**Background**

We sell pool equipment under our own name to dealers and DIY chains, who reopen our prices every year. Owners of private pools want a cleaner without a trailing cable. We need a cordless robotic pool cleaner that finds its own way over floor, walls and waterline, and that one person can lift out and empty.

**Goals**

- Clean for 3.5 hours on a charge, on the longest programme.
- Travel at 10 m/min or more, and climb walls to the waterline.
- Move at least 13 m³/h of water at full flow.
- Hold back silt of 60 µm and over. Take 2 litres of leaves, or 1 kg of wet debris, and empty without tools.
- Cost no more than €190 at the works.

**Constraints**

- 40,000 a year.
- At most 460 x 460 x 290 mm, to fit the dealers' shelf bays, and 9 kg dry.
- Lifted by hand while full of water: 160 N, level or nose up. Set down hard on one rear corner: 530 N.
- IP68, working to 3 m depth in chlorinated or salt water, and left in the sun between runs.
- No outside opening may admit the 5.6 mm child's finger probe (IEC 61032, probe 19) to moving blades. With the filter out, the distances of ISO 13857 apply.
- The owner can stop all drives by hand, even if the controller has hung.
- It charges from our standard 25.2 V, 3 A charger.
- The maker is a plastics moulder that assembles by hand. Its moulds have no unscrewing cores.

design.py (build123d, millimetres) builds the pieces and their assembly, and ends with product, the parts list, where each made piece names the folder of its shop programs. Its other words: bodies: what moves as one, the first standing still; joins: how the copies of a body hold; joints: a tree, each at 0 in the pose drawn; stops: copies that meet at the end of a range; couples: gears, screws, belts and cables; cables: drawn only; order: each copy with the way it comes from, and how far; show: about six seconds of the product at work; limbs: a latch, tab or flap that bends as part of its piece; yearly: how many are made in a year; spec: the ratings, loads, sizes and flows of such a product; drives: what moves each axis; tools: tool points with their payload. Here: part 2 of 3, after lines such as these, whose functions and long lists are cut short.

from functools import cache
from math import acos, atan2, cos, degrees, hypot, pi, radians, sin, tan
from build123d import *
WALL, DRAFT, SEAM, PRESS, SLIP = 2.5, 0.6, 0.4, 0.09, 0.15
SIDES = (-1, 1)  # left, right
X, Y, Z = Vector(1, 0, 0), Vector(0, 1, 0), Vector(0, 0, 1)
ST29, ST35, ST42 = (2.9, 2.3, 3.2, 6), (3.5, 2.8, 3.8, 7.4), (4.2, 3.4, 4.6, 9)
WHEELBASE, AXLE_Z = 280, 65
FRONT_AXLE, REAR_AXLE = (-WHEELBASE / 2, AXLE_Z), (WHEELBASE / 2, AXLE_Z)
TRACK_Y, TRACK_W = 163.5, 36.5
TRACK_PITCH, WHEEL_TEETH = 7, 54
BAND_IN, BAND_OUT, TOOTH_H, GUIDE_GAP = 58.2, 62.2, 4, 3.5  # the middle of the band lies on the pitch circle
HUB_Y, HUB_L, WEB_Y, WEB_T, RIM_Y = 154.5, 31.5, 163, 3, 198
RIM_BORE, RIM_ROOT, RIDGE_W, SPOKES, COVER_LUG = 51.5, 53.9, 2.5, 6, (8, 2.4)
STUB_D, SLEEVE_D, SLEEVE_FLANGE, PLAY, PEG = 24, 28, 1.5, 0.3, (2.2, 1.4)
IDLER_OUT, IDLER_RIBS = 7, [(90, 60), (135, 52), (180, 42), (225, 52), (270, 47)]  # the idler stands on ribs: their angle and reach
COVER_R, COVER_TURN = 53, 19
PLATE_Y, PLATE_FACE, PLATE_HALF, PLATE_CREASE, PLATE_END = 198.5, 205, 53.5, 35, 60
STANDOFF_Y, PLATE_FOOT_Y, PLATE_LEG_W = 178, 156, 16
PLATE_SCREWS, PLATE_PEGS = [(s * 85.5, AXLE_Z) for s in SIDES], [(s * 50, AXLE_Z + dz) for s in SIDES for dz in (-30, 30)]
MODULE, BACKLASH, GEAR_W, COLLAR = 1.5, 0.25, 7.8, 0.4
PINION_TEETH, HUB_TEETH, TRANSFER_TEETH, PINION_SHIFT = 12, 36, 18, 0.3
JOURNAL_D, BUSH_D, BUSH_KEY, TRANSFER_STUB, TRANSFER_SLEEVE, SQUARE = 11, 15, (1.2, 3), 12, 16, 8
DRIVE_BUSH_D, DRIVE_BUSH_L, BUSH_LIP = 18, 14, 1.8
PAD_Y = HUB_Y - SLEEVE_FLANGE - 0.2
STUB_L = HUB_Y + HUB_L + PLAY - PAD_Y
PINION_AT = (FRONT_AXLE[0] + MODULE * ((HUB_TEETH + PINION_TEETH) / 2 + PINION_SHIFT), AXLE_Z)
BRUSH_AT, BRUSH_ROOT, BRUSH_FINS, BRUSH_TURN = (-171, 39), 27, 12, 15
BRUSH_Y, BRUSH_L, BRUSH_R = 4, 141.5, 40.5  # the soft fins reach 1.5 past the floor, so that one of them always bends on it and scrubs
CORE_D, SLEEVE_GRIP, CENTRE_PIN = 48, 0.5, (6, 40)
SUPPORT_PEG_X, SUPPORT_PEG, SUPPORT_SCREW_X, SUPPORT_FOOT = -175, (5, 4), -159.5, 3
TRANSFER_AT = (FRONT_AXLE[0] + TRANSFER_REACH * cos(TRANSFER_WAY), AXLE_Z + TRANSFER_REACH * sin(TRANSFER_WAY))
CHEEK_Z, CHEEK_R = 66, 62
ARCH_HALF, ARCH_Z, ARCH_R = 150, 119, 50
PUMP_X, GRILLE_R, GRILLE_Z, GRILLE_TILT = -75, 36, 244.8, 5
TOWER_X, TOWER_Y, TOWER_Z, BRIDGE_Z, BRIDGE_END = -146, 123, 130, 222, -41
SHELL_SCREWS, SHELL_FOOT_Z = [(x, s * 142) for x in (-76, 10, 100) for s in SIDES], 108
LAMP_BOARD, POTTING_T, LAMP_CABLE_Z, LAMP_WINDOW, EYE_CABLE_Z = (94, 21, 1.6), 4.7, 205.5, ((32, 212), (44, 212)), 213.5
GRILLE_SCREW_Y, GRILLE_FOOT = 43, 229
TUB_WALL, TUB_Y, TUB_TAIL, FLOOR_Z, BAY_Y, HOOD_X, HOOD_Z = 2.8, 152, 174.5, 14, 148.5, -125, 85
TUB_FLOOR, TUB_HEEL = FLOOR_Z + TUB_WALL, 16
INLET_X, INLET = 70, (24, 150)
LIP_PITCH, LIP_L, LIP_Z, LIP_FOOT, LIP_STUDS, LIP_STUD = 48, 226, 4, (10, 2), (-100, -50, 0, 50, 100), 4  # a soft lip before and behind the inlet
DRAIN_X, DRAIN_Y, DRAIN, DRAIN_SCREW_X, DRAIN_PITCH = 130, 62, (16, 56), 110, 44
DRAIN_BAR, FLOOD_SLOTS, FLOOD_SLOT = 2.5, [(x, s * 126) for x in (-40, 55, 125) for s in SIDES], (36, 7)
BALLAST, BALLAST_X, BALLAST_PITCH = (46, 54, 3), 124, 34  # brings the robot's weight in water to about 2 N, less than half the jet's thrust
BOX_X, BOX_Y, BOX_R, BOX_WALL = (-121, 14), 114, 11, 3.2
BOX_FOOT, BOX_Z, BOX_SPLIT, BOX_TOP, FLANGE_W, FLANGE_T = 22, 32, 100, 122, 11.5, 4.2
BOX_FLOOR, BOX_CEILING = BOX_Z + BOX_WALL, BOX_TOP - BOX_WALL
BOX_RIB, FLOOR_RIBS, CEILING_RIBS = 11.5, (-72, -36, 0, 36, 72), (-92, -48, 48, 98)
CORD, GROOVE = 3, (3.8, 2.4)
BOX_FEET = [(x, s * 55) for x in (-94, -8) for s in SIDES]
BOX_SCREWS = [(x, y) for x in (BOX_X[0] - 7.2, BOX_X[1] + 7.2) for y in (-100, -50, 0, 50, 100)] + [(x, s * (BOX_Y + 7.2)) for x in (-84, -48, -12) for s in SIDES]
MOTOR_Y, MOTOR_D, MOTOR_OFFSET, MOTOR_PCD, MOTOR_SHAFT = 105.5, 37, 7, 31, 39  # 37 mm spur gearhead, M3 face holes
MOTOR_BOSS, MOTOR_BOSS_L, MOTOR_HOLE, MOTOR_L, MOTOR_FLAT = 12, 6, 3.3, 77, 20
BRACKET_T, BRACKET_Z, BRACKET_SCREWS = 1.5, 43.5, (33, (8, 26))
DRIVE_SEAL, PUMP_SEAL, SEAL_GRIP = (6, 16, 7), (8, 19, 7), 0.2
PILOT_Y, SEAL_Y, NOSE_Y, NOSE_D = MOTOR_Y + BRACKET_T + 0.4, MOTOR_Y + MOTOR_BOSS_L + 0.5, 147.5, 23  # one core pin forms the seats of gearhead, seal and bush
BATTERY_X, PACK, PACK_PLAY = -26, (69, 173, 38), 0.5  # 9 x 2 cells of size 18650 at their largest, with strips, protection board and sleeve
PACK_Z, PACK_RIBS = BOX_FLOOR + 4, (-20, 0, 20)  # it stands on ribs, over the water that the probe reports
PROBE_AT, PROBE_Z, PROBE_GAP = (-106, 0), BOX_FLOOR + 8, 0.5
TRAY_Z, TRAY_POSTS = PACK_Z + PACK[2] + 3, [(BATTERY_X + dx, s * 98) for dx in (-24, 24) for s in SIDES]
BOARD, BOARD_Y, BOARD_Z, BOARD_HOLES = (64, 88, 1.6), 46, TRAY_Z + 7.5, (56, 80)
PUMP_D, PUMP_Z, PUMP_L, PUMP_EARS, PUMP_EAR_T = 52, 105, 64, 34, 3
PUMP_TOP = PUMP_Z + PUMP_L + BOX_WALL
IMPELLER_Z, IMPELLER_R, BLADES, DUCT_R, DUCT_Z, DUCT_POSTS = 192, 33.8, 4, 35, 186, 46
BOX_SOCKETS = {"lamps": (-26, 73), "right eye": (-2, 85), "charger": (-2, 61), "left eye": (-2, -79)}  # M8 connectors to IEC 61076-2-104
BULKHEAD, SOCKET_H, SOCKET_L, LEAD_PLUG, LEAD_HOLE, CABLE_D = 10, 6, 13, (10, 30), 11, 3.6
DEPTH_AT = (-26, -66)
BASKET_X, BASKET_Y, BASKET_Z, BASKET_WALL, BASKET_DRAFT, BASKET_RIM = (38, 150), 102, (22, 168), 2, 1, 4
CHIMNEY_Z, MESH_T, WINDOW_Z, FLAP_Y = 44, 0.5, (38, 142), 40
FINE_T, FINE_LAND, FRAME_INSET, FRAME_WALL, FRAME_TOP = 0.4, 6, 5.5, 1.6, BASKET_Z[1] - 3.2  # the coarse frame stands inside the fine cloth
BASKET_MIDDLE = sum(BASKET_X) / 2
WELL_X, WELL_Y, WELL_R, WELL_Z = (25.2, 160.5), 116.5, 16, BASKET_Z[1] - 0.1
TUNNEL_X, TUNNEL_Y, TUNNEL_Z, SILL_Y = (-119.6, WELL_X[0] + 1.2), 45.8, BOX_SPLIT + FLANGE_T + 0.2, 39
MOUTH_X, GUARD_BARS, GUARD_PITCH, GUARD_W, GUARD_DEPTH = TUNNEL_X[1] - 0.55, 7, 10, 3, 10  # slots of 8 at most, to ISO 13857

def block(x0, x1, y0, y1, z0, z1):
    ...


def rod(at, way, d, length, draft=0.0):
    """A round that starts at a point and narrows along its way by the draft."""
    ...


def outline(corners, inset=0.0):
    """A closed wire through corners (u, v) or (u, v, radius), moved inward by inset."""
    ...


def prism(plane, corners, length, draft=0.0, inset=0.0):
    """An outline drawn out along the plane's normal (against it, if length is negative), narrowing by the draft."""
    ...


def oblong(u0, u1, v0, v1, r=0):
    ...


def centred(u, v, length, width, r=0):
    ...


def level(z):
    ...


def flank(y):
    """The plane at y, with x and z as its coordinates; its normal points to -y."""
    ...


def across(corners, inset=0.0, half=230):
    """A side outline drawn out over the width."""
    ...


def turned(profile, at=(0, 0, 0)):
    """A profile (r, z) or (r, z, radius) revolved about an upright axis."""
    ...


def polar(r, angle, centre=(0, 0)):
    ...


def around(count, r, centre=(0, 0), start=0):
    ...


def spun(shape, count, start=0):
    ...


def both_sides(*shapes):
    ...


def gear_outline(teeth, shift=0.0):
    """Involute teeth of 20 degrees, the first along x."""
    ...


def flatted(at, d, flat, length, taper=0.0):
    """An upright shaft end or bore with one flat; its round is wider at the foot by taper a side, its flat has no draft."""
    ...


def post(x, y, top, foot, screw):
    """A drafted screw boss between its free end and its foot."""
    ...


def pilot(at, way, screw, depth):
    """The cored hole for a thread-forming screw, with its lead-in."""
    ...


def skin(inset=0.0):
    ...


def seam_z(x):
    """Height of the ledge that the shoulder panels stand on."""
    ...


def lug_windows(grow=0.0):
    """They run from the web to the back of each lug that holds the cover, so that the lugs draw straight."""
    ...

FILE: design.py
def wheel(hub_gear, hub):
    """The plane of the gears' inner faces at z = 0; its hub starts at hub."""
    web, rim, ridge = WEB_Y - HUB_Y, RIM_Y - HUB_Y, TRACK_Y + TRACK_W / 2 - HUB_Y
    step, catch = 360 / WHEEL_TEETH, RIM_Y - HUB_Y - COVER_LUG[1]
    teeth = [polar(r, step * (k + 0.5) + degrees(w / r)) for k in range(WHEEL_TEETH) for r, w in ((RIM_ROOT, -2), (BAND_IN, -1.6), (BAND_IN, 1.6), (RIM_ROOT, 2))]
    bore = (SLEEVE_D + PLAY) / 2
    with BuildPart() as part:
        add([prism(level(ridge + RIDGE_W / 2), teeth, rim - ridge - RIDGE_W / 2, DRAFT).rotate(Axis.Z, step / 2), prism(level(ridge - RIDGE_W / 2), teeth, web - ridge + RIDGE_W / 2, DRAFT), rod((0, 0, ridge - RIDGE_W / 2), Z, 2 * BAND_IN + 0.1, RIDGE_W)])
        # The room inside the rim, and the lugs that hold the cover
        add(turned([(0, web + WEB_T), (RIM_BORE - 0.4, web + WEB_T, 1), (RIM_BORE + 0.4, rim), (0, rim)]), mode=Mode.SUBTRACT)
        bead = turned([(RIM_BORE + 1, catch), (RIM_BORE - 0.3, catch), (RIM_BORE - 0.2, rim - 1.2), (RIM_BORE + 0.5, rim - 0.2), (RIM_BORE + 1, rim - 0.2)])
        add(spun(bead & block(0, BAND_IN, -COVER_LUG[0] / 2, COVER_LUG[0] / 2, 0, rim), SPOKES, 180 / SPOKES))
        add(turned([(0, hub), (bore + 2.7, hub), (bore + 2.8, web + 1), (bore + 2.4, hub + HUB_L), (0, hub + HUB_L)]))
        add(spun(prism(flank(1), [(bore + 1, web + 1), (RIM_BORE + 1, web + 1), (RIM_BORE + 1, web + 12), (bore + 1, HUB_L - 4)], 2) & prism(level(web), oblong(0, 60, -1, 1), 30, DRAFT), SPOKES))
        window = [(*polar(r, a), 3) for r, a in ((32, 12), (47.5, 8), (49.5, 30), (47.5, 52), (32, 48))]
        add(spun(prism(level(web - 1), [(*c[:2], 12) if k == 2 else c for k, c in enumerate(window)], WEB_T + 2), SPOKES) + lug_windows(), mode=Mode.SUBTRACT)
        if hub_gear:
            with BuildSketch(level(web - 8)):
                add(gear_outline(HUB_TEETH))
            extrude(amount=8)
            add(turned([(bore + 2.72, 0), (22.4, 0), (22.2, web), (bore + 2.82, web)]), mode=Mode.SUBTRACT)
        add(turned([(0, 0), (bore + 0.5, 0), (bore, 0.5), (bore - HUB_L * tan(radians(DRAFT)), HUB_L), (0, HUB_L)], (0, 0, hub)), mode=Mode.SUBTRACT)
    return part.part


def make_drive_wheel():
    return wheel(hub_gear=True, hub=0)


def make_idler_wheel():
    return wheel(hub_gear=False, hub=IDLER_OUT)


def star(notch, tip, prong, fork):
    """Three forked arms. Each pair is a distance along the arm and half a width: at the arm's root, outside and inside its prongs, and at the fork."""
    arm = [(notch[0], -notch[1]), (tip[0], -tip[1]), (prong[0], -prong[1]), (fork[0], -fork[1]), fork, prong, tip, notch]
    return [polar(hypot(u, v), 120 * k + degrees(atan2(v, u))) for k in range(3) for u, v in arm]


def star_hollow(grow=0.0):
    """Cores the star from behind."""
    return Solid.make_loft([level(grow - 0.5) * outline(star((15, 22), (44, 16), (44, 11), (21.5, 7)), -grow), level(5.6 + grow) * outline(star((10, 14), (28, 13), (28, 11), (12, 8.5)), -grow)], ruled=True)


def cover_groove(grow=0.0):
    """Cores the cover's raised rim from behind."""
    return turned([(45.8 - grow, 0), (RIM_BORE - 2.05 + grow, 0), (RIM_BORE - 2.15 + grow, 3.2 + grow), (48.8 - grow, 3.2 + grow)])


def make_wheel_cover():
    """The face that meets the wheel's rim at z = 0."""
    floor, top, skirt = 2.2, 8, RIM_BORE - 0.45
    with BuildPart() as cover:
        add(turned([(0, floor), (45, floor), (48, 5.4), (50.2, 5.4), (COVER_R, 2.4), (COVER_R, 0), (skirt, 0), (skirt, -2.5), (skirt + 0.6, -2.5), (skirt + 0.6, -3.3), (skirt - 0.3, -7), (skirt - 1.5, -7), (skirt - 1.6, 0), (0, 0)]))
        # The star, whose prongs run into the rim
        arms = Solid.make_loft([level(floor - 0.5) * outline(star((16.5, 24.5), (52, 17), (53, 10), (24, 5))), level(top) * outline(star((11.5, 16), (51, 12.6), (51.5, 12), (14, 7)))], ruled=True)
        add(arms & turned([(0, 0), (50, 0), (50, 5.5), (21, top), (0, top)]))
        add([star_hollow(), cover_groove()], mode=Mode.SUBTRACT)
    return cover.part


def plate_ends(inset=0.0):
    """The room for the wheels, down to the plate's feet, with the bevel round it."""
    low = PLATE_FOOT_Y + WALL - PLATE_Y
    profile = [(0, low), (PLATE_END + inset - 0.4, low), (PLATE_END + inset + 0.1, 2.4 - inset * 0.8), (PLATE_END + inset + 14, 8 - inset * 0.8), (0, 8 - inset * 0.8)]
    return [turned(profile, (x, 0, 0)) for x, _ in (FRONT_AXLE, REAR_AXLE)]


def plate_body(inset=0.0):
    half, depth = PLATE_HALF - inset, PLATE_FACE - PLATE_Y - inset
    section = [(-half, -inset), (half, -inset), (half - 0.05, 2 - inset * 0.8), (PLATE_CREASE, depth - 0.4, 4), (0, depth + 0.2, 500), (-PLATE_CREASE, depth - 0.4, 4), (0.05 - half, 2 - inset * 0.8)]
    return prism(Plane.YZ.offset(-116 + inset), section, 232 - 2 * inset).cut(*plate_ends(inset))


def make_side_plate():
    """The rim of its dish at z = 0, its middle on the line between the axles."""
    peg, foot, end = STANDOFF_Y - PLATE_Y - 8, PLATE_FOOT_Y - PLATE_Y, WHEELBASE / 2 - PLATE_END
    with BuildPart() as plate:
        add(plate_body())
        add(plate_body(2.2), mode=Mode.SUBTRACT)
        # Guide rails for the track, pegs, and at each end a leg whose foot is screwed on behind the wheel
        add([prism(level(1), centred(0, k * (PLATE_HALF - 1.3), 200, 2.2), -30, DRAFT) for k in (-1, 1)])
        add([rod((x, z - AXLE_Z, peg), Z, 8, 5 - peg, -DRAFT) for x, z in PLATE_PEGS])
        add([leg.cut(*plate_ends()) for leg in spun(prism(level(1.5), oblong(end - 2.3, end + 10.5, -PLATE_LEG_W / 2, PLATE_LEG_W / 2, 1), foot - 1.5, DRAFT), 2)])
        add([rod((x, z - AXLE_Z, peg), Z, 4.8, 3.6 - peg, DRAFT) for x, z in PLATE_PEGS] + [rod((x, z - AXLE_Z, foot), Z, ST35[2], WALL) for x, z in PLATE_SCREWS], mode=Mode.SUBTRACT)
    return plate.part


def peg_reach(outside):
    """How far from its axis a sleeve carries the peg that keeps it from turning."""
    return outside / 2 + 0.2


def sleeve(bore, outside, length):
    """A flanged, replaceable bearing sleeve that slips on its stub, its flange on z = 0."""
    slim = lambda z: z * tan(radians(DRAFT))
    top = SLEEVE_FLANGE + 0.2 + length
    with BuildPart() as part:
        with BuildSketch(Plane.XZ):
            Polygon((bore / 2 + 1, 0), (outside / 2 + 2.4, 0), (outside / 2 + 2.4, SLEEVE_FLANGE), (outside / 2, SLEEVE_FLANGE), (outside / 2 - slim(length), top - 0.5), (outside / 2 - slim(length) - 0.5, top),
                    (bore / 2 - slim(top), top), (bore / 2 - slim(1), 1), align=None)
        revolve(axis=Axis.Z)
        add(rod((peg_reach(outside), 0, 0), -Z, *PEG, 2))
    return part.part


def make_axle_sleeve():
    return sleeve(STUB_D + SLIP, SLEEVE_D, HUB_L)


def make_transfer_sleeve():
    return sleeve(TRANSFER_STUB + SLIP, TRANSFER_SLEEVE, GEAR_W)


def make_wheel_retainer():
    with BuildPart() as retainer:
        with BuildSketch(Plane.XZ):
            Polygon((ST42[2] / 2, 0), (SLEEVE_D / 2 + 4, 0), (SLEEVE_D / 2 + 4, 1.8), (SLEEVE_D / 2 + 3, 2.8), (ST42[2] / 2, 2.8), align=None)
        revolve(axis=Axis.Z)
    return retainer.part


def bush(d, length):
    """A water-lubricated bush, keyed in the chassis; its flange on z = 0."""
    bore, outside, flange, slim = (JOURNAL_D + PLAY) / 2, (d - SLIP) / 2, SLEEVE_FLANGE - PLAY, length * tan(radians(DRAFT))
    with BuildPart() as part:
        with BuildSketch(Plane.XZ):
            Polygon((bore - slim, -length), (outside - slim - 0.5, -length), (outside - slim, 1 - length), (outside, 0), (d / 2 + BUSH_LIP, 0), (d / 2 + BUSH_LIP, flange), (bore + 0.5, flange), (bore, flange - 0.5), align=None)
        revolve(axis=Axis.Z)
        add(prism(level(0), centred(outside, 0, 2 * BUSH_KEY[0], BUSH_KEY[1]), -3, 2, SLIP))
    return part.part


def make_bush():
    return bush(BUSH_D, 4.5)


def make_drive_bush():
    """It carries the pinion, and runs through the chassis into the nose of the box, which it dowels."""
    return bush(DRIVE_BUSH_D, DRIVE_BUSH_L)


def make_pinion():
    shaft_end, grip = MOTOR_Y + MOTOR_SHAFT - HUB_Y, MOTOR_FLAT - 0.5
    with BuildPart() as pinion:
        with BuildSketch():
            add(gear_outline(PINION_TEETH, PINION_SHIFT))
        extrude(amount=GEAR_W)
        add(rod((0, 0, 0), -Z, JOURNAL_D, grip - shaft_end, DRAFT))
        add([flatted((0, 0, shaft_end - grip), 6.02, 5.52, grip, 0.18), rod((0, 0, shaft_end), Z, 3.3, 20, -DRAFT), rod((0, 0, 1), Z, 8, GEAR_W, -1)], mode=Mode.SUBTRACT)
    return pinion.part


def make_transfer_gear():
    with BuildPart() as gear:
        with BuildSketch():
            add(gear_outline(TRANSFER_TEETH))
        extrude(amount=GEAR_W)
        add(rod((0, 0, 0), Z, TRANSFER_SLEEVE + 5.5, GEAR_W + COLLAR))  # runs against the wheel's web
        add(rod((0, 0, 0), Z, TRANSFER_SLEEVE + PLAY, GEAR_W + COLLAR, DRAFT), mode=Mode.SUBTRACT)
    return gear.part


def make_brush_gear():
    shoulder = BRUSH_Y + BRUSH_L - HUB_Y
    with BuildPart() as gear:
        with BuildSketch():
            add(gear_outline(PINION_TEETH, PINION_SHIFT))
        extrude(amount=GEAR_W)
        add([rod((0, 0, 0), -Z, JOURNAL_D, -shoulder, DRAFT), prism(level(shoulder), centred(0, 0, SQUARE, SQUARE, 1.5), -8, DRAFT)])
        add([rod((0, 0, shoulder - 8), Z, ST35[2], 30, -DRAFT), rod((0, 0, 1), Z, 8, GEAR_W, -1)], mode=Mode.SUBTRACT)
    return gear.part


def core_radius(z):
    return CORE_D / 2 - (BRUSH_L - 2 - z) * tan(radians(DRAFT))


def core_keys(grow=0.0):
    """Two ribs along the brush core that turn its sleeve."""
    ends = [level(z) * outline(oblong(core_radius(z) - 1, core_radius(z) + 1.4, -1 - z / 100, 1 + z / 100), -grow) for z in (0, BRUSH_L - 2)]
    return spun(Solid.make_loft(ends, ruled=True), 2)


def make_brush_core():
    """Its inner end at z = 0."""
    end, bore, seat = BRUSH_L - 2, (CENTRE_PIN[0] + PLAY) / 2, CENTRE_PIN[1] / 2 - BRUSH_Y + 0.5
    with BuildPart() as core:
        with BuildSketch(Plane.XZ):
            Polygon((bore + 0.8, 0), (core_radius(0), 0), (core_radius(end), end), (core_radius(end) - 2.2, end), (core_radius(0) - 2.2, 2.2), (bore + 2.6, 2.2), (bore + 2.2, seat + 2), (0, seat + 2), (0, seat), (bore, seat), (bore + 0.2, 0.6), align=None)
        revolve(axis=Axis.Z)
        add(core_keys())
        add([rod((x, y, -1), Z, 6, 4) for x, y in around(4, 13, start=45)], mode=Mode.SUBTRACT)
    return core.part


def make_brush_cap():
    """Welded into the outer end of the core; its outer face at z = 0."""
    spigot = core_radius(BRUSH_L - 8) - 2.25
    with BuildPart() as cap:
        with BuildSketch(Plane.XZ):
            Polygon((0, 0), (17, 0), (18, 1), (BRUSH_ROOT, 1), (BRUSH_ROOT, -2), (spigot + 0.06, -2), (spigot, -8), (spigot - 1.6, -8), (spigot - 1.7, -2), (7, -2), (6.8, -10.4), (ST35[3] / 2, -10.4), (ST35[3] / 2 - 0.2, -25), (0, -25), align=None)
        revolve(axis=Axis.Z)
        add([prism(level(0), centred(0, 0, SQUARE + 0.1, SQUARE + 0.1, 1.4), -8, DRAFT), pilot((0, 0, -8), -Z, ST35, 18), *(rod((x, y, 1), -Z, 6, 4) for x, y in around(4, 13, start=45))], mode=Mode.SUBTRACT)
    return cap.part


def make_brush_sleeve():
    length, pitch = BRUSH_L - 2, (BRUSH_L - 2) / 10
    with BuildPart() as part:
        with BuildSketch():
            Circle(BRUSH_ROOT - 0.6)
            with PolarLocations(0, BRUSH_FINS, BRUSH_TURN):
                Polygon((BRUSH_ROOT - 2, -1.1), (BRUSH_R, -0.6), (BRUSH_R, 0.6), (BRUSH_ROOT - 2, 1.1), align=None)
        extrude(amount=length)
        add(rod((0, 0, 0), Z, 2 * BRUSH_ROOT + 1, 2.5))
        # The fins are slit into fingers
        add([turned(oblong(BRUSH_R - 5, BRUSH_R + 1, k * pitch - 0.6, k * pitch + 0.6)) for k in range(1, 10)], mode=Mode.SUBTRACT)
        add([turned([(0, 0), (core_radius(0) - SLEEVE_GRIP, 0), (core_radius(length) - SLEEVE_GRIP, length), (0, length)]), *core_keys(0.05)], mode=Mode.SUBTRACT)
    return part.part


def make_brush_support():
    """About the centre pin, which lies along y. A peg and one screw, driven between the brushes from below, hold it under the hood."""
    top, peg, screw = HOOD_Z - BRUSH_AT[1], SUPPORT_PEG_X - BRUSH_AT[0], SUPPORT_SCREW_X - BRUSH_AT[0]
    with BuildPart() as support:
        add(across([(-7, 0), (7, 0), (7, top), (peg - 5, top)], half=1.8))
        add([rod((0, 0, 0), Y * s, 14.6, BRUSH_Y - 0.3, 2) for s in SIDES])
        add([across(oblong(peg - 5, screw + 4.4, top - SUPPORT_FOOT, top), half=6), rod((peg, 0, top), Z, *SUPPORT_PEG)])
        add([rod((0, -5, 0), Y, CENTRE_PIN[0] - PRESS, 10), rod((screw, 0, top), -Z, ST35[2], SUPPORT_FOOT)], mode=Mode.SUBTRACT)
    return support.part




def hood(inset=0.0):
    """Side outline of the hood, from the floor to the arch."""
    return [(HOOD_X + 2 + inset, FLOOR_Z + inset, 4.5 - inset), (HOOD_X + inset, HOOD_Z + inset, 32 + inset), (-184 + inset, HOOD_Z + inset, 4 - inset)]


def tub_plan(inset=0.0):
    return prism(level(160), [(-230, -TUB_Y), (TUB_TAIL, -TUB_Y, 36), (TUB_TAIL, TUB_Y, 36), (-230, TUB_Y)], -160, DRAFT, inset - (160 - TOWER_Z) * tan(radians(DRAFT)))


def tub_room(inset=TUB_WALL):
    return tub_plan(inset) & across([(-188 + inset, 170), (-188 + inset, ARCH_Z + 1), *hood(inset)[::-1], (TUB_TAIL + 1 - inset, FLOOR_Z + inset, TUB_HEEL - inset), (TUB_TAIL + 6 - inset, 170)])


def tub_ports(grow=0.0):
    """Holes in the right side wall."""
    seats = [(PINION_AT, DRIVE_BUSH_D), (BRUSH_AT, BUSH_D)]
    keyways = [prism(flank(BAY_Y - 2.5), centred(x + d / 2, z, 2 * BUSH_KEY[0], BUSH_KEY[1]), -70, inset=-grow) for (x, z), d in seats]
    return keyways + [rod((x, BAY_Y - 2.5, z), Y, d + 2 * grow, 70) for (x, z), d in seats]


def outward(at):
    """About an axle of the right side: its z is y."""
    return Plane((at[0], 0, at[1]), X, Y)


def stub_axle(at, pad, collar):
    """A tube that stands on a collar with a fillet, its bearing length from pad outward."""
    r, end = STUB_D / 2, pad + STUB_L
    return outward(at) * turned([(0, TUB_Y - 8), (collar + 0.2, TUB_Y - 8), (collar, pad), (r, pad, 0.8), (r - STUB_L * tan(radians(DRAFT)), end), (0, end)])


def stub_cores(at, pad):
    """They leave a screw boss in the tube, on four ribs."""
    root, end = TUB_Y - 4, pad + STUB_L
    slim, bore, boss = (end - root) * tan(radians(DRAFT)), STUB_D / 2 - 2.6, ST42[3] / 2 - 0.3
    ring = turned([(boss + slim, root), (bore - slim, root), (bore, end), (boss, end)]).cut(*(prism(level(end), centred(0, 0, *size), root - end, -DRAFT) for size in ((STUB_D, 1.4), (1.4, STUB_D))))
    return [*(outward(at) * ring).cut(tub_plan()).solids(), outward(at) * pilot((0, 0, end), -Z, ST42, end - BAY_Y + 1.5)]


def idler_ribs():
    """They spread a knock on the idler over the side wall, the floor's edge, the rim and the tail's corner."""
    pad, root = PAD_Y + IDLER_OUT, TUB_Y - 20
    rib = lambda reach, drop: prism(flank(2), [(0, root), (reach, root), (reach - 0.5, drop), (reach / 2 + 5, pad), (0, pad)], 4) & prism(level(pad), centred(0, 0, 150, 2), root - pad, -DRAFT)
    ribs = [rib(reach, TUB_Y + 1).rotate(Axis.Z, -angle) for angle, reach in IDLER_RIBS] + [rib(30, root + 2), rod((peg_reach(SLEEVE_D), 0, pad), -Z, 6, pad - root, -DRAFT)]
    return [outward(REAR_AXLE) * part for part in ribs]


def lip_studs():
    return [(INLET_X + s * LIP_PITCH / 2, y) for s in SIDES for y in LIP_STUDS]


def drain_screws():
    return [(DRAIN_SCREW_X, s * DRAIN_Y + k * DRAIN_PITCH / 2) for s in SIDES for k in (-1, 1)]


def ballast_screws():
    return [(BALLAST_X, s * BALLAST_PITCH / 2) for s in SIDES]


def kerb(plan, inset, top):
    """A rib on the tub's floor, round the inside of an outline."""
    return prism(level(FLOOR_Z + 1), plan, top - FLOOR_Z - 1, 1, inset).cut(prism(level(FLOOR_Z + 1), plan, top - FLOOR_Z - 1, -1, inset + 2))


def basket_guide(way, along, basket, well):
    """A ramp from the well's kerb that leads the basket down over the inlet's collar."""
    face, back = basket - basket_lean(BASKET_Z[0]) + SEAM, well - WALL - 2.4
    steps = [(FLOOR_Z + 1, face, 2.4), (30, face + 0.3, 2), (38, back - 1.6, 1.7)]
    return Solid.make_loft([Plane((0, 0, z), way, Z) * outline(oblong(start, back - z / 80, along - t / 2, along + t / 2)) for z, start, t in steps], ruled=True)


def make_chassis():
    rim_z = lambda x: seam_z(x) - WALL - 0.3
    with BuildPart() as chassis:
        with BuildSketch(Plane.XZ):
            add(Face(outline([(-215, CHEEK_Z - SEAM), (FRONT_AXLE[0], CHEEK_Z - SEAM), (FRONT_AXLE[0], FLOOR_Z), (TUB_TAIL + 1, FLOOR_Z, TUB_HEEL), (TUB_TAIL + 5, rim_z(80)), (80, rim_z(80)), (-96, rim_z(-96)), (-132, rim_z(-96)), (-170, ARCH_Z + 4), (-215, ARCH_Z + 4)])))
            with Locations(FRONT_AXLE):
                Circle(CHEEK_R)
        extrude(amount=160, both=True)
        add(tub_plan(), mode=Mode.INTERSECT)
        add(block(-230, -100, -170, 170, CHEEK_Z - SEAM, 170).cut(skin(WALL + 0.4)), mode=Mode.SUBTRACT)
        bay = across([(-230, 0), (-90, 0), (-90, FLOOR_Z), *hood(), (-188, ARCH_Z + 1.5), (-230, ARCH_Z + 1.5)]) & prism(level(FLOOR_Z - 14), oblong(-240, -80, -BAY_Y, BAY_Y), 130, DRAFT)
        add([bay, tub_room()], mode=Mode.SUBTRACT)
        # Outside of each side wall: gear guard, stub axles, bearing pads, stand-offs of the side plate
        root, out = TUB_Y - 2, lambda at, y: (at[0], y, at[1])
        guard = Plane(out(FRONT_AXLE, root), X, -Y) * turned([(CHEEK_R - 2.5, 0), (CHEEK_R - 0.1, 0), (CHEEK_R - 0.3, root - WEB_Y + 0.8), (CHEEK_R - 2.3, root - WEB_Y + 0.8)])
        side = [guard & prism(flank(root - 1), [(-210, CHEEK_Z - SEAM), (-210, 0), (-110, 0), (-110, 20), (-150, CHEEK_Z - SEAM)], -16, DRAFT)]
        side += [rod(out(at, root), Y, d, PAD_Y - root) for at, d in ((TRANSFER_AT, 21), (PINION_AT, DRIVE_BUSH_D + 5), (BRUSH_AT, BUSH_D + 5))]
        stubs = [stub_axle(FRONT_AXLE, PAD_Y, SLEEVE_D / 2 + 2.6), stub_axle(REAR_AXLE, PAD_Y + IDLER_OUT, STUB_D / 2 + 1), *idler_ribs()]
        side += [part.cut(tub_plan(1.4)) for part in stubs]
        side.append(rod(out(TRANSFER_AT, PAD_Y), Y, TRANSFER_STUB, HUB_Y + GEAR_W - PAD_Y, DRAFT))
        side += [rod(out(at, root), Y, d, y - root, DRAFT) for places, d, y in ((PLATE_SCREWS, ST35[3], PLATE_FOOT_Y), (PLATE_PEGS, 13, STANDOFF_Y)) for at in places]
        add(both_sides(*side))
        cores = stub_cores(FRONT_AXLE, PAD_Y) + stub_cores(REAR_AXLE, PAD_Y + IDLER_OUT) + [rod(out(TRANSFER_AT, PAD_Y - 1), Y, 7, 12, -DRAFT)] + [pilot(out(at, PLATE_FOOT_Y), -Y, ST35, 9) for at in PLATE_SCREWS]
        cores += [rod(out(at, STANDOFF_Y - 8), Y, 8.2, 8, -DRAFT) for at in PLATE_PEGS] + [rod(out(at, STANDOFF_Y - 8), -Y, 7.4, STANDOFF_Y - 8 - TUB_Y, DRAFT) for at in PLATE_PEGS]
        cores += [rod((x + peg_reach(d), y, z), -Y, PEG[0] + 0.3, PEG[1] + 0.2) for (x, z), d, y in ((FRONT_AXLE, SLEEVE_D, PAD_Y), (REAR_AXLE, SLEEVE_D, PAD_Y + IDLER_OUT), (TRANSFER_AT, TRANSFER_SLEEVE, PAD_Y))]
        add(both_sides(*cores, *tub_ports()), mode=Mode.SUBTRACT)
        # Wells for the shell's screws, cups for the box, bosses for brush support, ballast and drain flaps
        add(both_sides(*(prism(level(SHELL_FOOT_Z), [(x - 7.2, y - 7.2, 7), (x + 7.2, y - 7.2, 7), (x + 7.2, y + 14), (x - 7.2, y + 14)], TUB_FLOOR - 1 - SHELL_FOOT_Z, -DRAFT) & tub_plan(1.4) for x, y in SHELL_SCREWS if y > 0)))
        floor_screws, inlet = ballast_screws() + drain_screws(), centred(INLET_X, 0, *INLET, 5)
        add([rod((x, y, BOX_FOOT), -Z, 15.4, BOX_FOOT - FLOOR_Z - 1, -2) for x, y in BOX_FEET] + [post(x, y, BASKET_Z[0], FLOOR_Z + 1, ST29) for x, y in floor_screws] + [post(SUPPORT_SCREW_X, 0, HOOD_Z + 13, HOOD_Z + 1, ST35)])
        # The inlet's collar, the seat and the guides of the basket, and the kerb inside the well
        add([prism(level(FLOOR_Z + 1), inlet, 17, 1, -2.4), kerb(inlet, -7.5, BASKET_Z[0])])
        guides = [basket_guide(Y, -x, BASKET_Y, WELL_Y) for x in (60, 130)] + [basket_guide(-X, -70, -BASKET_X[0], -WELL_X[0]), basket_guide(X, 70, BASKET_X[1], WELL_X[1])]
        add([kerb(well_plan(), WALL + 1.9, BASKET_Z[0]), *both_sides(*guides)])
        holes = [rod((x, y, SHELL_FOOT_Z - TUB_WALL), -Z, 9.4, 100, -DRAFT) for x, y in SHELL_SCREWS] + [rod((x, y, BOX_FOOT - TUB_WALL), -Z, 10, 8, -2) for x, y in BOX_FEET]
        holes += [rod((x, y, z + 1), -Z, ST42[2], 5) for places, z in ((SHELL_SCREWS, SHELL_FOOT_Z), (BOX_FEET, BOX_FOOT)) for x, y in places]
        holes += [pilot((x, y, FLOOR_Z), Z, ST29, 9) for x, y in floor_screws] + [pilot((SUPPORT_SCREW_X, 0, HOOD_Z), Z, ST35, 14), rod((SUPPORT_PEG_X, 0, HOOD_Z - 1), Z, SUPPORT_PEG[0] + PLAY, 5)]
        # Inlet; drains of the well, barred so that their flaps aren't sucked in; slots that flood and drain the rest of the tub
        drains = [centred(DRAIN_X + k * (DRAIN[0] + DRAIN_BAR) / 4, s * DRAIN_Y, (DRAIN[0] - DRAIN_BAR) / 2, DRAIN[1], 3) for s in SIDES for k in (-1, 1)]
        holes += [prism(level(FLOOR_Z - 1), inlet, 21, 1), *(prism(level(FLOOR_Z - 1), corners, 5) for corners in drains + [centred(*at, *FLOOD_SLOT, 3) for at in FLOOD_SLOTS])]
        add(holes + [rod((x, y, FLOOR_Z - 1), Z, LIP_STUD, 5) for x, y in lip_studs()], mode=Mode.SUBTRACT)
    return chassis.part


def make_inlet_lip():
    """It keeps the suction near the floor and folds over debris; its studs are pulled through the tub's floor, which lies on z = 0."""
    half, thick, tip = LIP_FOOT[0] / 2, LIP_FOOT[1], LIP_Z - FLOOR_Z
    r, neck = LIP_STUD / 2, TUB_WALL - 0.1
    with BuildPart() as lip:
        add(across([(-half, 0), (half, 0), (half, -thick, 1), (0.7, -thick, 1), (0.4, tip), (-0.4, tip), (-0.7, -thick, 1), (-half, -thick, 1)], half=LIP_L / 2))
        add([turned([(0, 0), (r, 0), (r, neck), (r + 0.8, neck), (r + 0.8, neck + 0.5), (r - 0.8, neck + 3.5), (0, neck + 3.5)], (0, y, 0)) for y in LIP_STUDS])
    return lip.part


# ---- Sealed box, pump and basket


def box_plan(r=BOX_R):
    return oblong(*BOX_X, -BOX_Y, BOX_Y, r)


def seal_seat(at, way, seal, grow=0.0):
    """The bore for a shaft seal, from its shoulder outward, with a lead-in."""
    r, depth = (seal[1] - SEAL_GRIP) / 2 + grow, seal[2]
    return Plane(at, z_dir=way) * turned([(0, 0), (r, 0), (r, depth - 1), (r + 0.5, depth), (r + 0.5, 40), (0, 40)])


def box_ports(grow=0.0):
    """The right nose's stepped bore: the gearhead's pilot, the seal's seat and the bush's seat; and a pocket that thins the wall under it."""
    pilot_r, seal_r, bush_r = (MOTOR_BOSS + SLIP) / 2 + grow, (DRIVE_SEAL[1] - SEAL_GRIP) / 2 + grow, (DRIVE_BUSH_D - SLIP) / 2 + grow
    seal_end, bush_start = SEAL_Y + DRIVE_SEAL[2], PAD_Y - DRIVE_BUSH_L - 0.5
    bore = [(0, PILOT_Y - 1), (pilot_r + 0.4, PILOT_Y - 1), (pilot_r + 0.4, PILOT_Y), (pilot_r, PILOT_Y + 0.4), (pilot_r, SEAL_Y), (seal_r, SEAL_Y), (seal_r, seal_end), (seal_r + 0.5, seal_end + 1), (seal_r + 0.7, bush_start),
            (bush_r - 0.1, bush_start), (bush_r, NOSE_Y - 0.6), (bush_r + 0.6, NOSE_Y), (0, NOSE_Y)]
    x, z = PINION_AT
    return [outward(PINION_AT) * turned(bore), prism(flank(PILOT_Y + BOX_WALL), oblong(x - 6, x + 6, BOX_FLOOR + 1, z - NOSE_D / 2 - 1.5, 1), -8, -1, -grow)]


def bracket_screws():
    return [(PINION_AT[0] + BRACKET_SCREWS[0], s * (MOTOR_Y - dy)) for s in SIDES for dy in BRACKET_SCREWS[1]]

def make_box_base():
    under, (x, z) = BOX_SPLIT - FLANGE_T, PINION_AT
    with BuildPart() as base:
        add([prism(level(BOX_SPLIT), box_plan(), BOX_Z - BOX_SPLIT, 1), prism(level(BOX_SPLIT), box_plan(), -FLANGE_T, 1, -FLANGE_W)])
        add(both_sides(rod((x, NOSE_Y, z), -Y, NOSE_D, NOSE_Y - PILOT_Y - 1, -DRAFT)))
        add([post(x, y, under - 10, under + 1, ST35) for x, y in BOX_SCREWS] + [post(x, y, BOX_FOOT, BOX_Z + 1, ST42) for x, y in BOX_FEET])
        add([prism(level(BOX_Z + 1), oblong(BOX_X[0] + 2.5, BOX_X[1] - 2.5, y - 1.1, y + 1.1), -BOX_RIB - 1, 1) for y in FLOOR_RIBS])  # against the water's pressure
        add(prism(level(BOX_SPLIT), box_plan(), BOX_FLOOR - BOX_SPLIT, 1, BOX_WALL), mode=Mode.SUBTRACT)
        add(prism(level(BOX_SPLIT), box_plan(), -GROOVE[1], inset=BOX_WALL - 1.5 - GROOVE[0]).cut(prism(level(BOX_SPLIT), box_plan(), -GROOVE[1], inset=BOX_WALL - 1.5)), mode=Mode.SUBTRACT)
        # The wall is built up round the pilot of each gearhead
        add(both_sides(prism(level(z + 9), oblong(x - 9, x + 9, PILOT_Y + 0.1, BOX_Y - 3.4), BOX_FLOOR - z - 10, -DRAFT)))
        # Posts for the tray, the motor brackets and the leak probe, the battery's cradle, and a stop under each bracket
        add([post(x, y, top, BOX_FLOOR - 1, ST35) for places, top in ((TRAY_POSTS, TRAY_Z), (bracket_screws(), BRACKET_Z), ([PROBE_AT], PROBE_Z)) for x, y in places])
        front, rear, end = BATTERY_X - PACK[0] / 2 - PACK_PLAY, BATTERY_X + PACK[0] / 2 + PACK_PLAY, PACK[1] / 2 + PACK_PLAY
        cradle = [centred(BATTERY_X, end + 1.1, 36, 2.2), centred(front - 1.1, 30, 2.2, 40), centred(rear + 1.5, 40, 3, 2.2)]
        ribs = [(rib, PACK_Z + 8) for rib in cradle] + [(centred(BATTERY_X + dx, 44, 2.2, 72), PACK_Z) for dx in PACK_RIBS] + [(centred(x, MOTOR_Y - 16, 2.2, 26), BRACKET_Z - 0.2)]
        add(both_sides(*(prism(level(BOX_FLOOR - 1), rib, top - BOX_FLOOR + 1, 1) for rib, top in ribs)))
        holes = [pilot((x, y, BOX_SPLIT), -Z, ST35, FLANGE_T + 11) for x, y in BOX_SCREWS] + [pilot((x, y, BOX_FOOT), Z, ST42, 11.4) for x, y in BOX_FEET]
        holes += [pilot((x, y, TRAY_Z), -Z, ST35, 12) for x, y in TRAY_POSTS] + [rod((x, y, TRAY_Z - 14.5), -Z, 3.6, TRAY_Z - BOX_Z, -DRAFT) for x, y in TRAY_POSTS]
        holes += [pilot((x, y, BRACKET_Z), -Z, ST35, 9) for x, y in bracket_screws()] + [pilot((*PROBE_AT, PROBE_Z), -Z, ST35, 8)]
        add(holes + both_sides(*box_ports()), mode=Mode.SUBTRACT)
    return base.part


def duct_posts():
    return around(4, DUCT_POSTS, (PUMP_X, 0), 45)


def make_box_lid():
    r, seal, pump_end = PUMP_D / 2 + 0.4, PUMP_SEAL[1] / 2, PUMP_Z + PUMP_L
    ears = around(4, PUMP_EARS, (PUMP_X, 0))
    with BuildPart() as lid:
        add([prism(level(BOX_SPLIT), box_plan(), BOX_TOP - BOX_SPLIT, 1), prism(level(BOX_SPLIT), box_plan(), FLANGE_T, 1, -FLANGE_W)])
        add(turned([(0, BOX_TOP - 1), (r + 3.8, BOX_TOP - 1), (r + 3, PUMP_TOP, 5), (seal + 3, PUMP_TOP), (seal + 2.8, PUMP_TOP + PUMP_SEAL[2]), (0, PUMP_TOP + PUMP_SEAL[2])], (PUMP_X, 0, 0)))
        add([post(x, y, DUCT_Z, BOX_TOP - 1, ST35) for x, y in duct_posts()])
        add([prism(level(BOX_SPLIT), box_plan(), BOX_CEILING - BOX_SPLIT, 1, BOX_WALL), turned([(0, BOX_CEILING - 1), (r + 0.8, BOX_CEILING - 1), (r, pump_end, 1), (0, pump_end)], (PUMP_X, 0, 0))], mode=Mode.SUBTRACT)
        # Bosses for the pump motor, and ribs against the water's pressure
        ribs = [(BOX_X[0] + 2, y) for y in CEILING_RIBS] + [(PUMP_X + PUMP_EARS + 6, 0)]
        add([post(x, y, PUMP_Z + PUMP_EAR_T, BOX_CEILING + 1, ST35) for x, y in ears] + [prism(level(BOX_CEILING + 1), oblong(x, BOX_X[1] - 2, y - 1.1, y + 1.1), -BOX_RIB - 1, 1) for x, y in ribs])
        holes = [rod((x, y, BOX_SPLIT - 1), Z, ST35[2], FLANGE_T + 2) for x, y in BOX_SCREWS] + [pilot((x, y, PUMP_Z + PUMP_EAR_T), Z, ST35, 11.4) for x, y in ears]
        holes += [pilot((x, y, DUCT_Z), -Z, ST35, 18) for x, y in duct_posts()] + [rod((x, y, DUCT_Z - 21), -Z, 3.9, DUCT_Z - 20 - BOX_CEILING, -DRAFT) for x, y in duct_posts()]
        holes += [rod((x, y, BOX_CEILING - 1), Z, BULKHEAD + PLAY, 5) for x, y in (*BOX_SOCKETS.values(), DEPTH_AT)]
        holes += [seal_seat((PUMP_X, 0, PUMP_TOP), Z, PUMP_SEAL), rod((PUMP_X, 0, pump_end - 1), Z, 14.1, 5)]
        add(holes, mode=Mode.SUBTRACT)
    return lid.part


BRACKET_X, BRACKET_TOP, BRACKET_FOOT = (-9.5, BRACKET_SCREWS[0] + 5.5), 20, BRACKET_SCREWS[1][1] + 6
MOTOR_HOLES = around(6, MOTOR_PCD / 2, (MOTOR_OFFSET, 0))


def motor_screws():
    """Three of the gearhead's six holes, whose screws clear the pilot."""
    return [MOTOR_HOLES[k] for k in (0, 2, 5)]


@cache
def make_right_motor_bracket():
    """About the output shaft, which lies along y; the motor's face at y = 0."""
    low, t = BRACKET_Z - AXLE_Z, BRACKET_T
    with BuildPart() as bracket:
        with BuildSketch(Plane.YZ.offset(BRACKET_X[0])):
            add(Face(outline([(0, BRACKET_TOP), (0, low + t, t), (-BRACKET_FOOT, low + t), (-BRACKET_FOOT, low), (t, low, 2 * t), (t, BRACKET_TOP)])))
        extrude(amount=BRACKET_X[1] - BRACKET_X[0], dir=X)
        fillet([*bracket.edges().filter_by(Axis.Y).group_by(Axis.Z)[-1], *bracket.edges().filter_by(Axis.Z).group_by(Axis.Y)[0]], 3)
        add([rod((0, -1, 0), Y, MOTOR_BOSS + 0.2, 4), *(rod((x, -1, z), Y, MOTOR_HOLE, 4) for x, z in motor_screws()), *(rod((BRACKET_SCREWS[0], -dy, low - 1), Z, ST35[2], 4) for dy in BRACKET_SCREWS[1])], mode=Mode.SUBTRACT)
    return bracket.part


def make_left_motor_bracket():
    with BuildPart() as bracket:
        add(make_right_motor_bracket())
        mirror(about=Plane.XZ, mode=Mode.REPLACE)
    return bracket.part


def board_holes(y=0.0, x=0.0):
    return [(x + i * BOARD_HOLES[0] / 2, y + j * BOARD_HOLES[1] / 2) for i in (-1, 1) for j in (-1, 1)]


def make_board_tray():
    """Holds the battery down and carries two boards; its underside at z = 0."""
    bosses = [hole for s in SIDES for hole in board_holes(s * BOARD_Y)]
    with BuildPart() as tray:
        with BuildSketch():
            RectangleRounded(PACK[0] - 1, 2 * TRAY_POSTS[1][1] + 10, 4)
            with Locations(*[(x - BATTERY_X, y) for x, y in TRAY_POSTS]):
                Circle(ST35[2] / 2, mode=Mode.SUBTRACT)
            with Locations((0, -TRAY_POSTS[1][1] - 3)):
                RectangleRounded(24, 24, 3, mode=Mode.SUBTRACT)
        extrude(amount=WALL)
        add([post(x, y, BOARD_Z - TRAY_Z, 1, ST29) for x, y in bosses] + [prism(level(1), centred(x, 0, 1.6, 176), 3.5, 1) for x in (-16, 16)])
        add([pilot((x, y, BOARD_Z - TRAY_Z), -Z, ST29, 10) for x, y in bosses], mode=Mode.SUBTRACT)
    return tray.part


def make_battery_pad():
    with BuildPart() as pad:
        with BuildSketch():
            RectangleRounded(50, 150, 4)
        extrude(amount=4)
    return pad.part


def control_board():
    with BuildPart() as board:
        with BuildSketch():
            RectangleRounded(*BOARD[:2], 2)
            with Locations(*board_holes()):
                Circle(ST29[2] / 2, mode=Mode.SUBTRACT)
        extrude(amount=BOARD[2])
    return board.part


def make_drive_board():
    return control_board()


def make_main_board():
    return control_board()


def make_lamp_board():
    with BuildPart() as board:
        with BuildSketch():
            RectangleRounded(*LAMP_BOARD[:2], 1.5)
        extrude(amount=LAMP_BOARD[2])
    return board.part


def well_plan():
    return oblong(*WELL_X, -WELL_Y, WELL_Y, WELL_R)


def well(inset=0.0):
    """It stands on the tub's floor."""
    return prism(level(WELL_Z), well_plan(), TUB_FLOOR + 0.1 - WELL_Z, DRAFT, inset)


def tunnel(inset=0.0, end=TUNNEL_X[1]):
    plan = [(TUNNEL_X[0], -TUNNEL_Y, 14), (end, -TUNNEL_Y), (end, TUNNEL_Y), (TUNNEL_X[0], TUNNEL_Y, 14)]
    return prism(level(TUNNEL_Z), plan, DUCT_Z + WALL - inset - TUNNEL_Z, DRAFT, inset)


def over_box():
    """What the box takes from the tunnel's walls."""
    return block(-130, BOX_X[1] + 0.3, -60, 60, TUNNEL_Z, BOX_TOP + 0.2)


def guard_bar(y):
    """A rib that hangs from the tunnel's ceiling, joined at the mouth to a post that stands on the sill; each narrows toward its own half of the mould."""
    plan, height = centred(MOUTH_X, y, 3 * GUARD_DEPTH, GUARD_W), DUCT_Z - TUNNEL_Z
    side = [(MOUTH_X, TUNNEL_Z + 4), (MOUTH_X, WELL_Z), (MOUTH_X - 1, WELL_Z), (MOUTH_X - 1, DUCT_Z), (MOUTH_X - GUARD_DEPTH, DUCT_Z)]
    behind = well().cut(well(WALL)) & block(MOUTH_X, 32, -SILL_Y, SILL_Y, TUNNEL_Z, WELL_Z)
    return [prism(level(DUCT_Z), plan, -height, DRAFT) & across(side), prism(level(TUNNEL_Z), plan, height, DRAFT) & behind]


def make_duct():
    """Well, tunnel and barrel in one: shut above by the basket's lid and below by tub and box, it lets the pump draw through the inlet and the filter only."""
    top = GRILLE_FOOT - 0.3
    with BuildPart() as duct:
        add([tunnel(), *both_sides(block(WELL_X[0] - 3, WELL_X[0] + 1.6, TUNNEL_Y - WALL, TUNNEL_Y + 0.4, TUNNEL_Z, WELL_Z))])
        add([tunnel(WALL), tunnel(WALL, 40) & block(0, 50, -60, 60, 0, WELL_Z), over_box(), rod((PUMP_X, 0, DUCT_Z), Z, 2 * DUCT_R + 12.4, WALL)], mode=Mode.SUBTRACT)
        add(turned([(DUCT_R + 6, DUCT_Z), (DUCT_R + 6.8, DUCT_Z), (DUCT_R + 6.8, DUCT_Z + WALL), (DUCT_R + 2.6, DUCT_Z + 7.4, 6), (DUCT_R + 2.1, top), (DUCT_R + 0.5, top), (DUCT_R, DUCT_Z + 6.6, 8)], (PUMP_X, 0, 0)))
        add(well().cut(well(WALL), block(20, 32, -SILL_Y, SILL_Y, TUNNEL_Z, WELL_Z)))
        add([rod((x, y, DUCT_Z - 1), Z, ST35[2], 5) for x, y in duct_posts()], mode=Mode.SUBTRACT)
        # Bars across the mouth keep fingers from the impeller while the basket is out
        add([half for k in range(GUARD_BARS) for half in guard_bar((k - (GUARD_BARS - 1) / 2) * GUARD_PITCH)])
    return duct.part


def blade(low=None):
    """A left-handed blade of 46 mm pitch; with low, all that lies under its middle."""
    sections = []
    for k in range(7):
        angle, z = 12 * k, 4 + 46 * 12 * k / 360
        edge = [(5, z - 1.4), (IMPELLER_R, z - 0.8), (IMPELLER_R, z + 0.8), (5, z + 1.4)] if low is None else [(6.8, low), (IMPELLER_R + 3, low), (IMPELLER_R + 3, z), (6.8, z)]
        sections.append((Plane.XZ * outline(edge)).rotate(Axis.Z, -angle))
    return Solid.make_loft(sections)


def make_impeller():
    with BuildPart() as impeller:
        add(turned([(0, 0), (7.2, 0), (6.9, 19, 1.5), (0, 19)]))
        add(spun(blade(), BLADES))
        add([flatted((0, 0, 0), 6.02, 5.52, 12, 0.14), rod((0, 0, 12), Z, 3.4, 8), rod((0, 0, 15), Z, 7.4, 5, -1)], mode=Mode.SUBTRACT)
    return impeller.part


def basket_plan():
    return oblong(*BASKET_X, -BASKET_Y, BASKET_Y, 10)


def basket_body(inset=0.0, z0=BASKET_Z[0], z1=BASKET_Z[1]):
    return prism(level(z1), basket_plan(), z0 - z1, BASKET_DRAFT, inset + basket_lean(z1))


def basket_lean(z):
    return (BASKET_Z[1] - z) * tan(radians(BASKET_DRAFT))


def basket_windows(grow=0.0, inset=0.0):
    """By the side that they are cored from."""
    z0, z1 = WINDOW_Z
    panes = lambda centre, count, pitch: [centred(centre + (k - (count - 1) / 2) * pitch, z, pitch - 6, (z1 - z0) / 2 - 3, 3) for k in range(count) for z in (0.75 * z0 + 0.25 * z1, 0.25 * z0 + 0.75 * z1)]
    depth = 15 + inset
    return {"-X": [prism(Plane.YZ.offset(BASKET_X[0] - 9), c, depth, inset=-grow) for c in panes(0, 4, 45)], "+X": [prism(Plane.YZ.offset(BASKET_X[1] + 9), c, -depth, inset=-grow) for c in panes(0, 4, 45)],
            "-Y": [prism(flank(-BASKET_Y - 9), c, -depth, inset=-grow) for c in panes(BASKET_MIDDLE, 2, 44)], "+Y": [prism(flank(BASKET_Y + 9), c, depth, inset=-grow) for c in panes(BASKET_MIDDLE, 2, 44)]}


FLAP_X = INLET_X + INLET[0] / 2 + 10
CATCH_Z = WINDOW_Z[1] + 6


def flap_screws():
    return [(FLAP_X, s * FLAP_Y + k * DRAIN_PITCH / 2) for s in SIDES for k in (-1, 1)]


def make_basket():
    z0, z1 = BASKET_Z
    inlet = centred(INLET_X, 0, *INLET, 5)
    with BuildPart() as basket:
        add([basket_body(), prism(level(z1), basket_plan(), -WALL, inset=-BASKET_RIM)])
        add([block(BASKET_MIDDLE - 8, BASKET_MIDDLE + 8, s * (BASKET_Y - 1), s * (BASKET_Y + BASKET_RIM), CATCH_Z, CATCH_Z + 2) for s in SIDES])
        add(basket_body(BASKET_WALL, z0 + BASKET_WALL), mode=Mode.SUBTRACT)
        add([prism(level(z0 + 1), inlet, CHIMNEY_Z - z0 - 1, 1, -4.8), *(post(x, y, CHIMNEY_Z, z0 + 1, ST29) for x, y in flap_screws())])
        add([prism(level(z0), inlet, CHIMNEY_Z - z0 - 2, 1, -2.8), prism(level(z0), inlet, CHIMNEY_Z), *(pilot((x, y, CHIMNEY_Z), -Z, ST29, 19) for x, y in flap_screws())], mode=Mode.SUBTRACT)
        add([pane for panes in basket_windows().values() for pane in panes], mode=Mode.SUBTRACT)
    return basket.part


def make_coarse_frame():
    """It carries the coarse mesh and lifts out for rinsing; it stands on the basket's floor, its flange under the lid's lip."""
    foot = BASKET_Z[0] + BASKET_WALL
    with BuildPart() as frame:
        add([basket_body(FRAME_INSET, foot, FRAME_TOP), prism(level(FRAME_TOP), basket_plan(), -FRAME_WALL, inset=BASKET_WALL + SEAM)])
        add(basket_body(FRAME_INSET + FRAME_WALL, foot, FRAME_TOP), mode=Mode.SUBTRACT)
        add([pane for panes in basket_windows(inset=FRAME_INSET).values() for pane in panes], mode=Mode.SUBTRACT)
    return frame.part


BASKET_SIZE, HOOK_BARB = (BASKET_X[1] - BASKET_X[0], 2 * BASKET_Y), 1.3
BASKET_HANDLE = [(-43, WALL), (-38, 17, 3), (38, 17, 3), (43, WALL)]


def make_basket_lid():
    """Closes the basket and the well; about the basket's middle, its underside at z = 0."""
    plan, cover = centred(0, 0, *BASKET_SIZE, 10), [(x - BASKET_MIDDLE, *rest) for x, *rest in well_plan()]
    rim, catch = BASKET_Y + BASKET_RIM + 0.3, CATCH_Z - BASKET_Z[1] - 0.2
    with BuildPart() as lid:
        add(prism(level(0), cover, WALL, inset=0.9))
        # A lip into each, and two ribs
        add([prism(level(0), corners, -3, 2, inset).cut(prism(level(0), corners, -3, -2, inset + 1.7)) for corners, inset in ((plan, BASKET_WALL + 0.3), (cover, WALL + SEAM))])
        add([prism(level(0), centred(x, 0, 1.6, 2 * BASKET_Y - 18), -9, 1) for x in (-12, 12)])
        with BuildSketch():
            with Locations((0, rim - 1.5), (0, 1.5 - rim)):
                Rectangle(12, 3.5)
            with GridLocations(84, 170, 2, 2):  # vents, so that it traps no air as it sinks
                Circle(2)
        extrude(amount=WALL, mode=Mode.SUBTRACT)
        add((prism(Plane.YZ.offset(-6), [(-46, WALL), (46, WALL), (40.2, 20, 6), (-40.2, 20, 6)], 12) & prism(level(0), centred(0, 0, 12, 100), 21, 1)).cut(prism(Plane.YZ.offset(-7), BASKET_HANDLE, 14)))
        hook = [(rim + 0.25, 0), (rim, catch), (rim - HOOK_BARB, catch), (rim - HOOK_BARB, catch - 0.8), (rim + 0.6, catch - 4), (rim + 1.7, catch - 4), (rim + 2.2, 0)]
        add(both_sides(prism(Plane.YZ.offset(-5.5), hook, 11)))
    return lid.part


MESH_H = WINDOW_Z[1] - WINDOW_Z[0] + 8
MESHES = {"long": (BASKET_SIZE[1] - 21, MESH_H), "short": (BASKET_SIZE[0] - 21, MESH_H)}


def mesh(kind):
    with BuildPart() as panel:
        with BuildSketch():
            RectangleRounded(*MESHES[kind], 4)
        extrude(amount=MESH_T)
    return panel.part


def make_long_mesh():
    return mesh("long")


def make_short_mesh():
    return mesh("short")


FLAP_T, STRIP_T, STRIP = 1.5, 1, (DRAIN_PITCH + 12, 9)
INLET_FLAP = (oblong(-INLET[0] - 14, 5, -INLET[1] / 2 - 4, INLET[1] / 2 + 4, 4), [(0, y) for _, y in flap_screws()])
DRAIN_FLAP = (oblong(-5, DRAIN_X - DRAIN_SCREW_X + DRAIN[0] / 2 + 5, -DRAIN[1] / 2 - 5, DRAIN[1] / 2 + 5, 4), [(0, k * DRAIN_PITCH / 2) for k in (-1, 1)])


def flap(corners, holes):
    """A silicone leaf, its screws on x = 0."""
    with BuildPart() as leaf:
        with BuildSketch():
            add(Face(outline(corners)))
            with Locations(*holes):
                Circle(ST29[2] / 2, mode=Mode.SUBTRACT)
        extrude(amount=FLAP_T)
    return leaf.part


def make_inlet_flap():
    return flap(*INLET_FLAP)


def make_drain_flap():
    return flap(*DRAIN_FLAP)


def make_clamp_strip():
    with BuildPart() as strip:
        with BuildSketch():
            RectangleRounded(*STRIP, 2)
            with GridLocations(DRAIN_PITCH, 0, 2, 1):
                Circle(ST29[2] / 2, mode=Mode.SUBTRACT)
        extrude(amount=STRIP_T)
    return strip.part


def make_ballast():
    with BuildPart() as plate:
        with BuildSketch():
            RectangleRounded(*BALLAST[:2], 5)
            with GridLocations(0, BALLAST_PITCH, 1, 2):
                Circle(0.6 * BALLAST[2], mode=Mode.SUBTRACT)
        extrude(amount=BALLAST[2])
    return plate.part


# ---- Bought parts


def revolved(*profile):
    with BuildPart() as part:
        with BuildSketch(Plane.XZ):
            Polygon(*profile, align=None)
        revolve(axis=Axis.Z)
    return part.part


@cache
def tapping_screw(d, length):
    head, high = 1.9 * d, 0.83 * d
    return revolved((0, -length), (0.1 * d, -length), (d / 2, 0.8 * d - length), (d / 2, 0), (head / 2, 0), (head / 2, 0.58 * high), (0.62 * d, high), (0.2 * d, high), (0, 0.3 * high))


@cache
def pan_screw(length):  # ISO 7045 M3
    return revolved((0, -length), (1.15, -length), (1.5, 0.36 - length), (1.5, 0), (2.8, 0), (2.8, 1.08), (1.6, 2.4), (0.7, 2.4), (0, 0.8))


def dowel(d, length):
    return revolved((0, 0), (0.4 * d, 0), (d / 2, 0.1 * d), (d / 2, length - 0.1 * d), (0.4 * d, length), (0, length))


def thin_nut(d, across_flats):  # ISO 4035
    with BuildPart() as nut:
        with BuildSketch():
            RegularPolygon(across_flats / 2, 6, major_radius=False)
            Circle(d / 2, mode=Mode.SUBTRACT)
        extrude(amount=d / 2)
    return nut.part


def shaft_seal(bore, outside, width):
    """Twin-lip radial seal."""
    r, big = bore / 2, outside / 2
    return revolved((r + 1.2, 0), (big, 0), (big, width), (big - 1.4, width), (big - 1.4, 2), (r + 1.8, 2), (r + 1.6, width - 1), (r, width - 1.6), (r, width - 2.4), (r + 0.7, 2.4), (r, 1.2), (r, 0.6))


def make_gearmotor():
    """Its face at z = 0, the output shaft on the axis."""
    with BuildPart() as motor:
        add([rod((MOTOR_OFFSET, 0, 0), -Z, MOTOR_D, 26), rod((MOTOR_OFFSET, 0, -26), -Z, 34, 41), rod((MOTOR_OFFSET, 0, -MOTOR_L), Z, 31, 10), rod((0, 0, 0), Z, MOTOR_BOSS, MOTOR_BOSS_L)])
        add([rod((0, 0, -12), Z, 6.06, 20), *(rod((x, y, 0), -Z, 3, 6) for x, y in MOTOR_HOLES)], mode=Mode.SUBTRACT)
    return motor.part


def make_gearmotor_shaft():
    with BuildPart() as shaft:
        add([rod((0, 0, -11.9), Z, 6, MOTOR_SHAFT - MOTOR_FLAT + 11.9), flatted((0, 0, MOTOR_SHAFT - MOTOR_FLAT), 6, 5.5, MOTOR_FLAT)])
        add(rod((0, 0, MOTOR_SHAFT), -Z, 3, 10), mode=Mode.SUBTRACT)
    return shaft.part


def make_pump_motor():
    """Its tail at z = 0."""
    with BuildPart() as motor:
        with BuildSketch():
            for angle in (0, 90):
                SlotCenterToCenter(2 * PUMP_EARS, 9, rotation=angle)
            with PolarLocations(PUMP_EARS, 4):
                Circle(ST35[2] / 2, mode=Mode.SUBTRACT)
        extrude(amount=PUMP_EAR_T)
        add(turned([(0, 0), (PUMP_D / 2, 0), (PUMP_D / 2, PUMP_L - 2), (PUMP_D / 2 - 2, PUMP_L - 0.2), (7, PUMP_L - 0.2), (7, PUMP_L + 2), (0, PUMP_L + 2)]))
        add(rod((0, 0, 6), Z, PUMP_SEAL[0] + 0.06, PUMP_L), mode=Mode.SUBTRACT)
    return motor.part


def make_pump_shaft():
    shoulder = IMPELLER_Z - PUMP_Z
    with BuildPart() as shaft:
        add([rod((0, 0, 6.1), Z, PUMP_SEAL[0], shoulder - 6.1), flatted((0, 0, shoulder), 6, 5.5, 11.8)])
        add(rod((0, 0, shoulder + 11.8), -Z, 3, 9), mode=Mode.SUBTRACT)
    return shaft.part


def make_battery():
    """Eighteen cells in two layers and their protection board, in a shrunk sleeve."""
    with BuildPart() as pack:
        with BuildSketch(Plane.YZ):
            with Locations((0, PACK[2] / 2)):
                RectangleRounded(*PACK[1:], 7)
        extrude(amount=PACK[0] / 2, both=True)
    return pack.part


def make_leak_probe():
    """Two pins that reach down beside its post; the face that lies on the post at z = 0."""
    with BuildPart() as probe:
        with BuildSketch():
            with Locations((-2.5, 0)):
                RectangleRounded(15, 12, 2)
            Circle(ST35[2] / 2, mode=Mode.SUBTRACT)
        extrude(amount=3)
        add([rod((-7.5, s * 2.5, 0), -Z, 1.5, PROBE_Z - BOX_FLOOR - PROBE_GAP) for s in SIDES])
    return probe.part


def make_box_socket():
    """Potted, with an O-ring under its flange, which lies on z = 0."""
    return revolved((0, -SOCKET_L), (BULKHEAD / 2, -SOCKET_L), (BULKHEAD / 2, 0), (7.5, 0), (7.5, 2.5), (5.5, 2.5), (5.5, SOCKET_H), (4, SOCKET_H), (4, 0.5), (0, 0.5))


def make_lead_plug():
    """Moulded on its lead; the shoulder of its coupling screw at z = 0."""
    r, length = LEAD_PLUG[0] / 2, LEAD_PLUG[1]
    return revolved((0, -5), (4, -5), (4, 0), (r, 0), (r, 7), (r - 0.7, 7), (r - 0.7, 20), (CABLE_D / 2 + 0.8, length), (0, length))


def make_box_seal():
    """An O-ring as it lies along its groove, its cord drawn round, not squeezed."""
    inset = BOX_WALL - 1.5 - GROOVE[0] / 2
    with BuildPart() as ring:
        with BuildSketch(Plane.YZ.offset(sum(BOX_X) / 2)):
            with Locations((BOX_Y - inset, 0)):
                Circle(CORD / 2)
        sweep(path=outline(box_plan(), inset))
    return ring.part


def make_cap_washer():
    """Free; the socket's rim squeezes it by 22% against the top of the cap."""
    return revolved((5, 0), (9.25, 0), (9.25, 4), (5, 4))


def make_lamp_potting():
    """Deeper than the cable, which lies flat on the board, so that the end of its jacket is buried."""
    with BuildPart() as resin:
        with BuildSketch():
            RectangleRounded(LAMP_BOARD[0] + 0.65, LAMP_BOARD[1] + 0.65, 1.3)
        extrude(amount=POTTING_T, taper=-1)
    return resin.part


def make_fine_filter():
    """It lines the basket, so that the flow presses it on the bars, and is welded to them all round each window."""
    span = WINDOW_Z[0] - FINE_LAND, WINDOW_Z[1] + FINE_LAND
    with BuildPart() as liner:
        add(basket_body(BASKET_WALL, *span))
        add(basket_body(BASKET_WALL + FINE_T, *span), mode=Mode.SUBTRACT)
    return liner.part
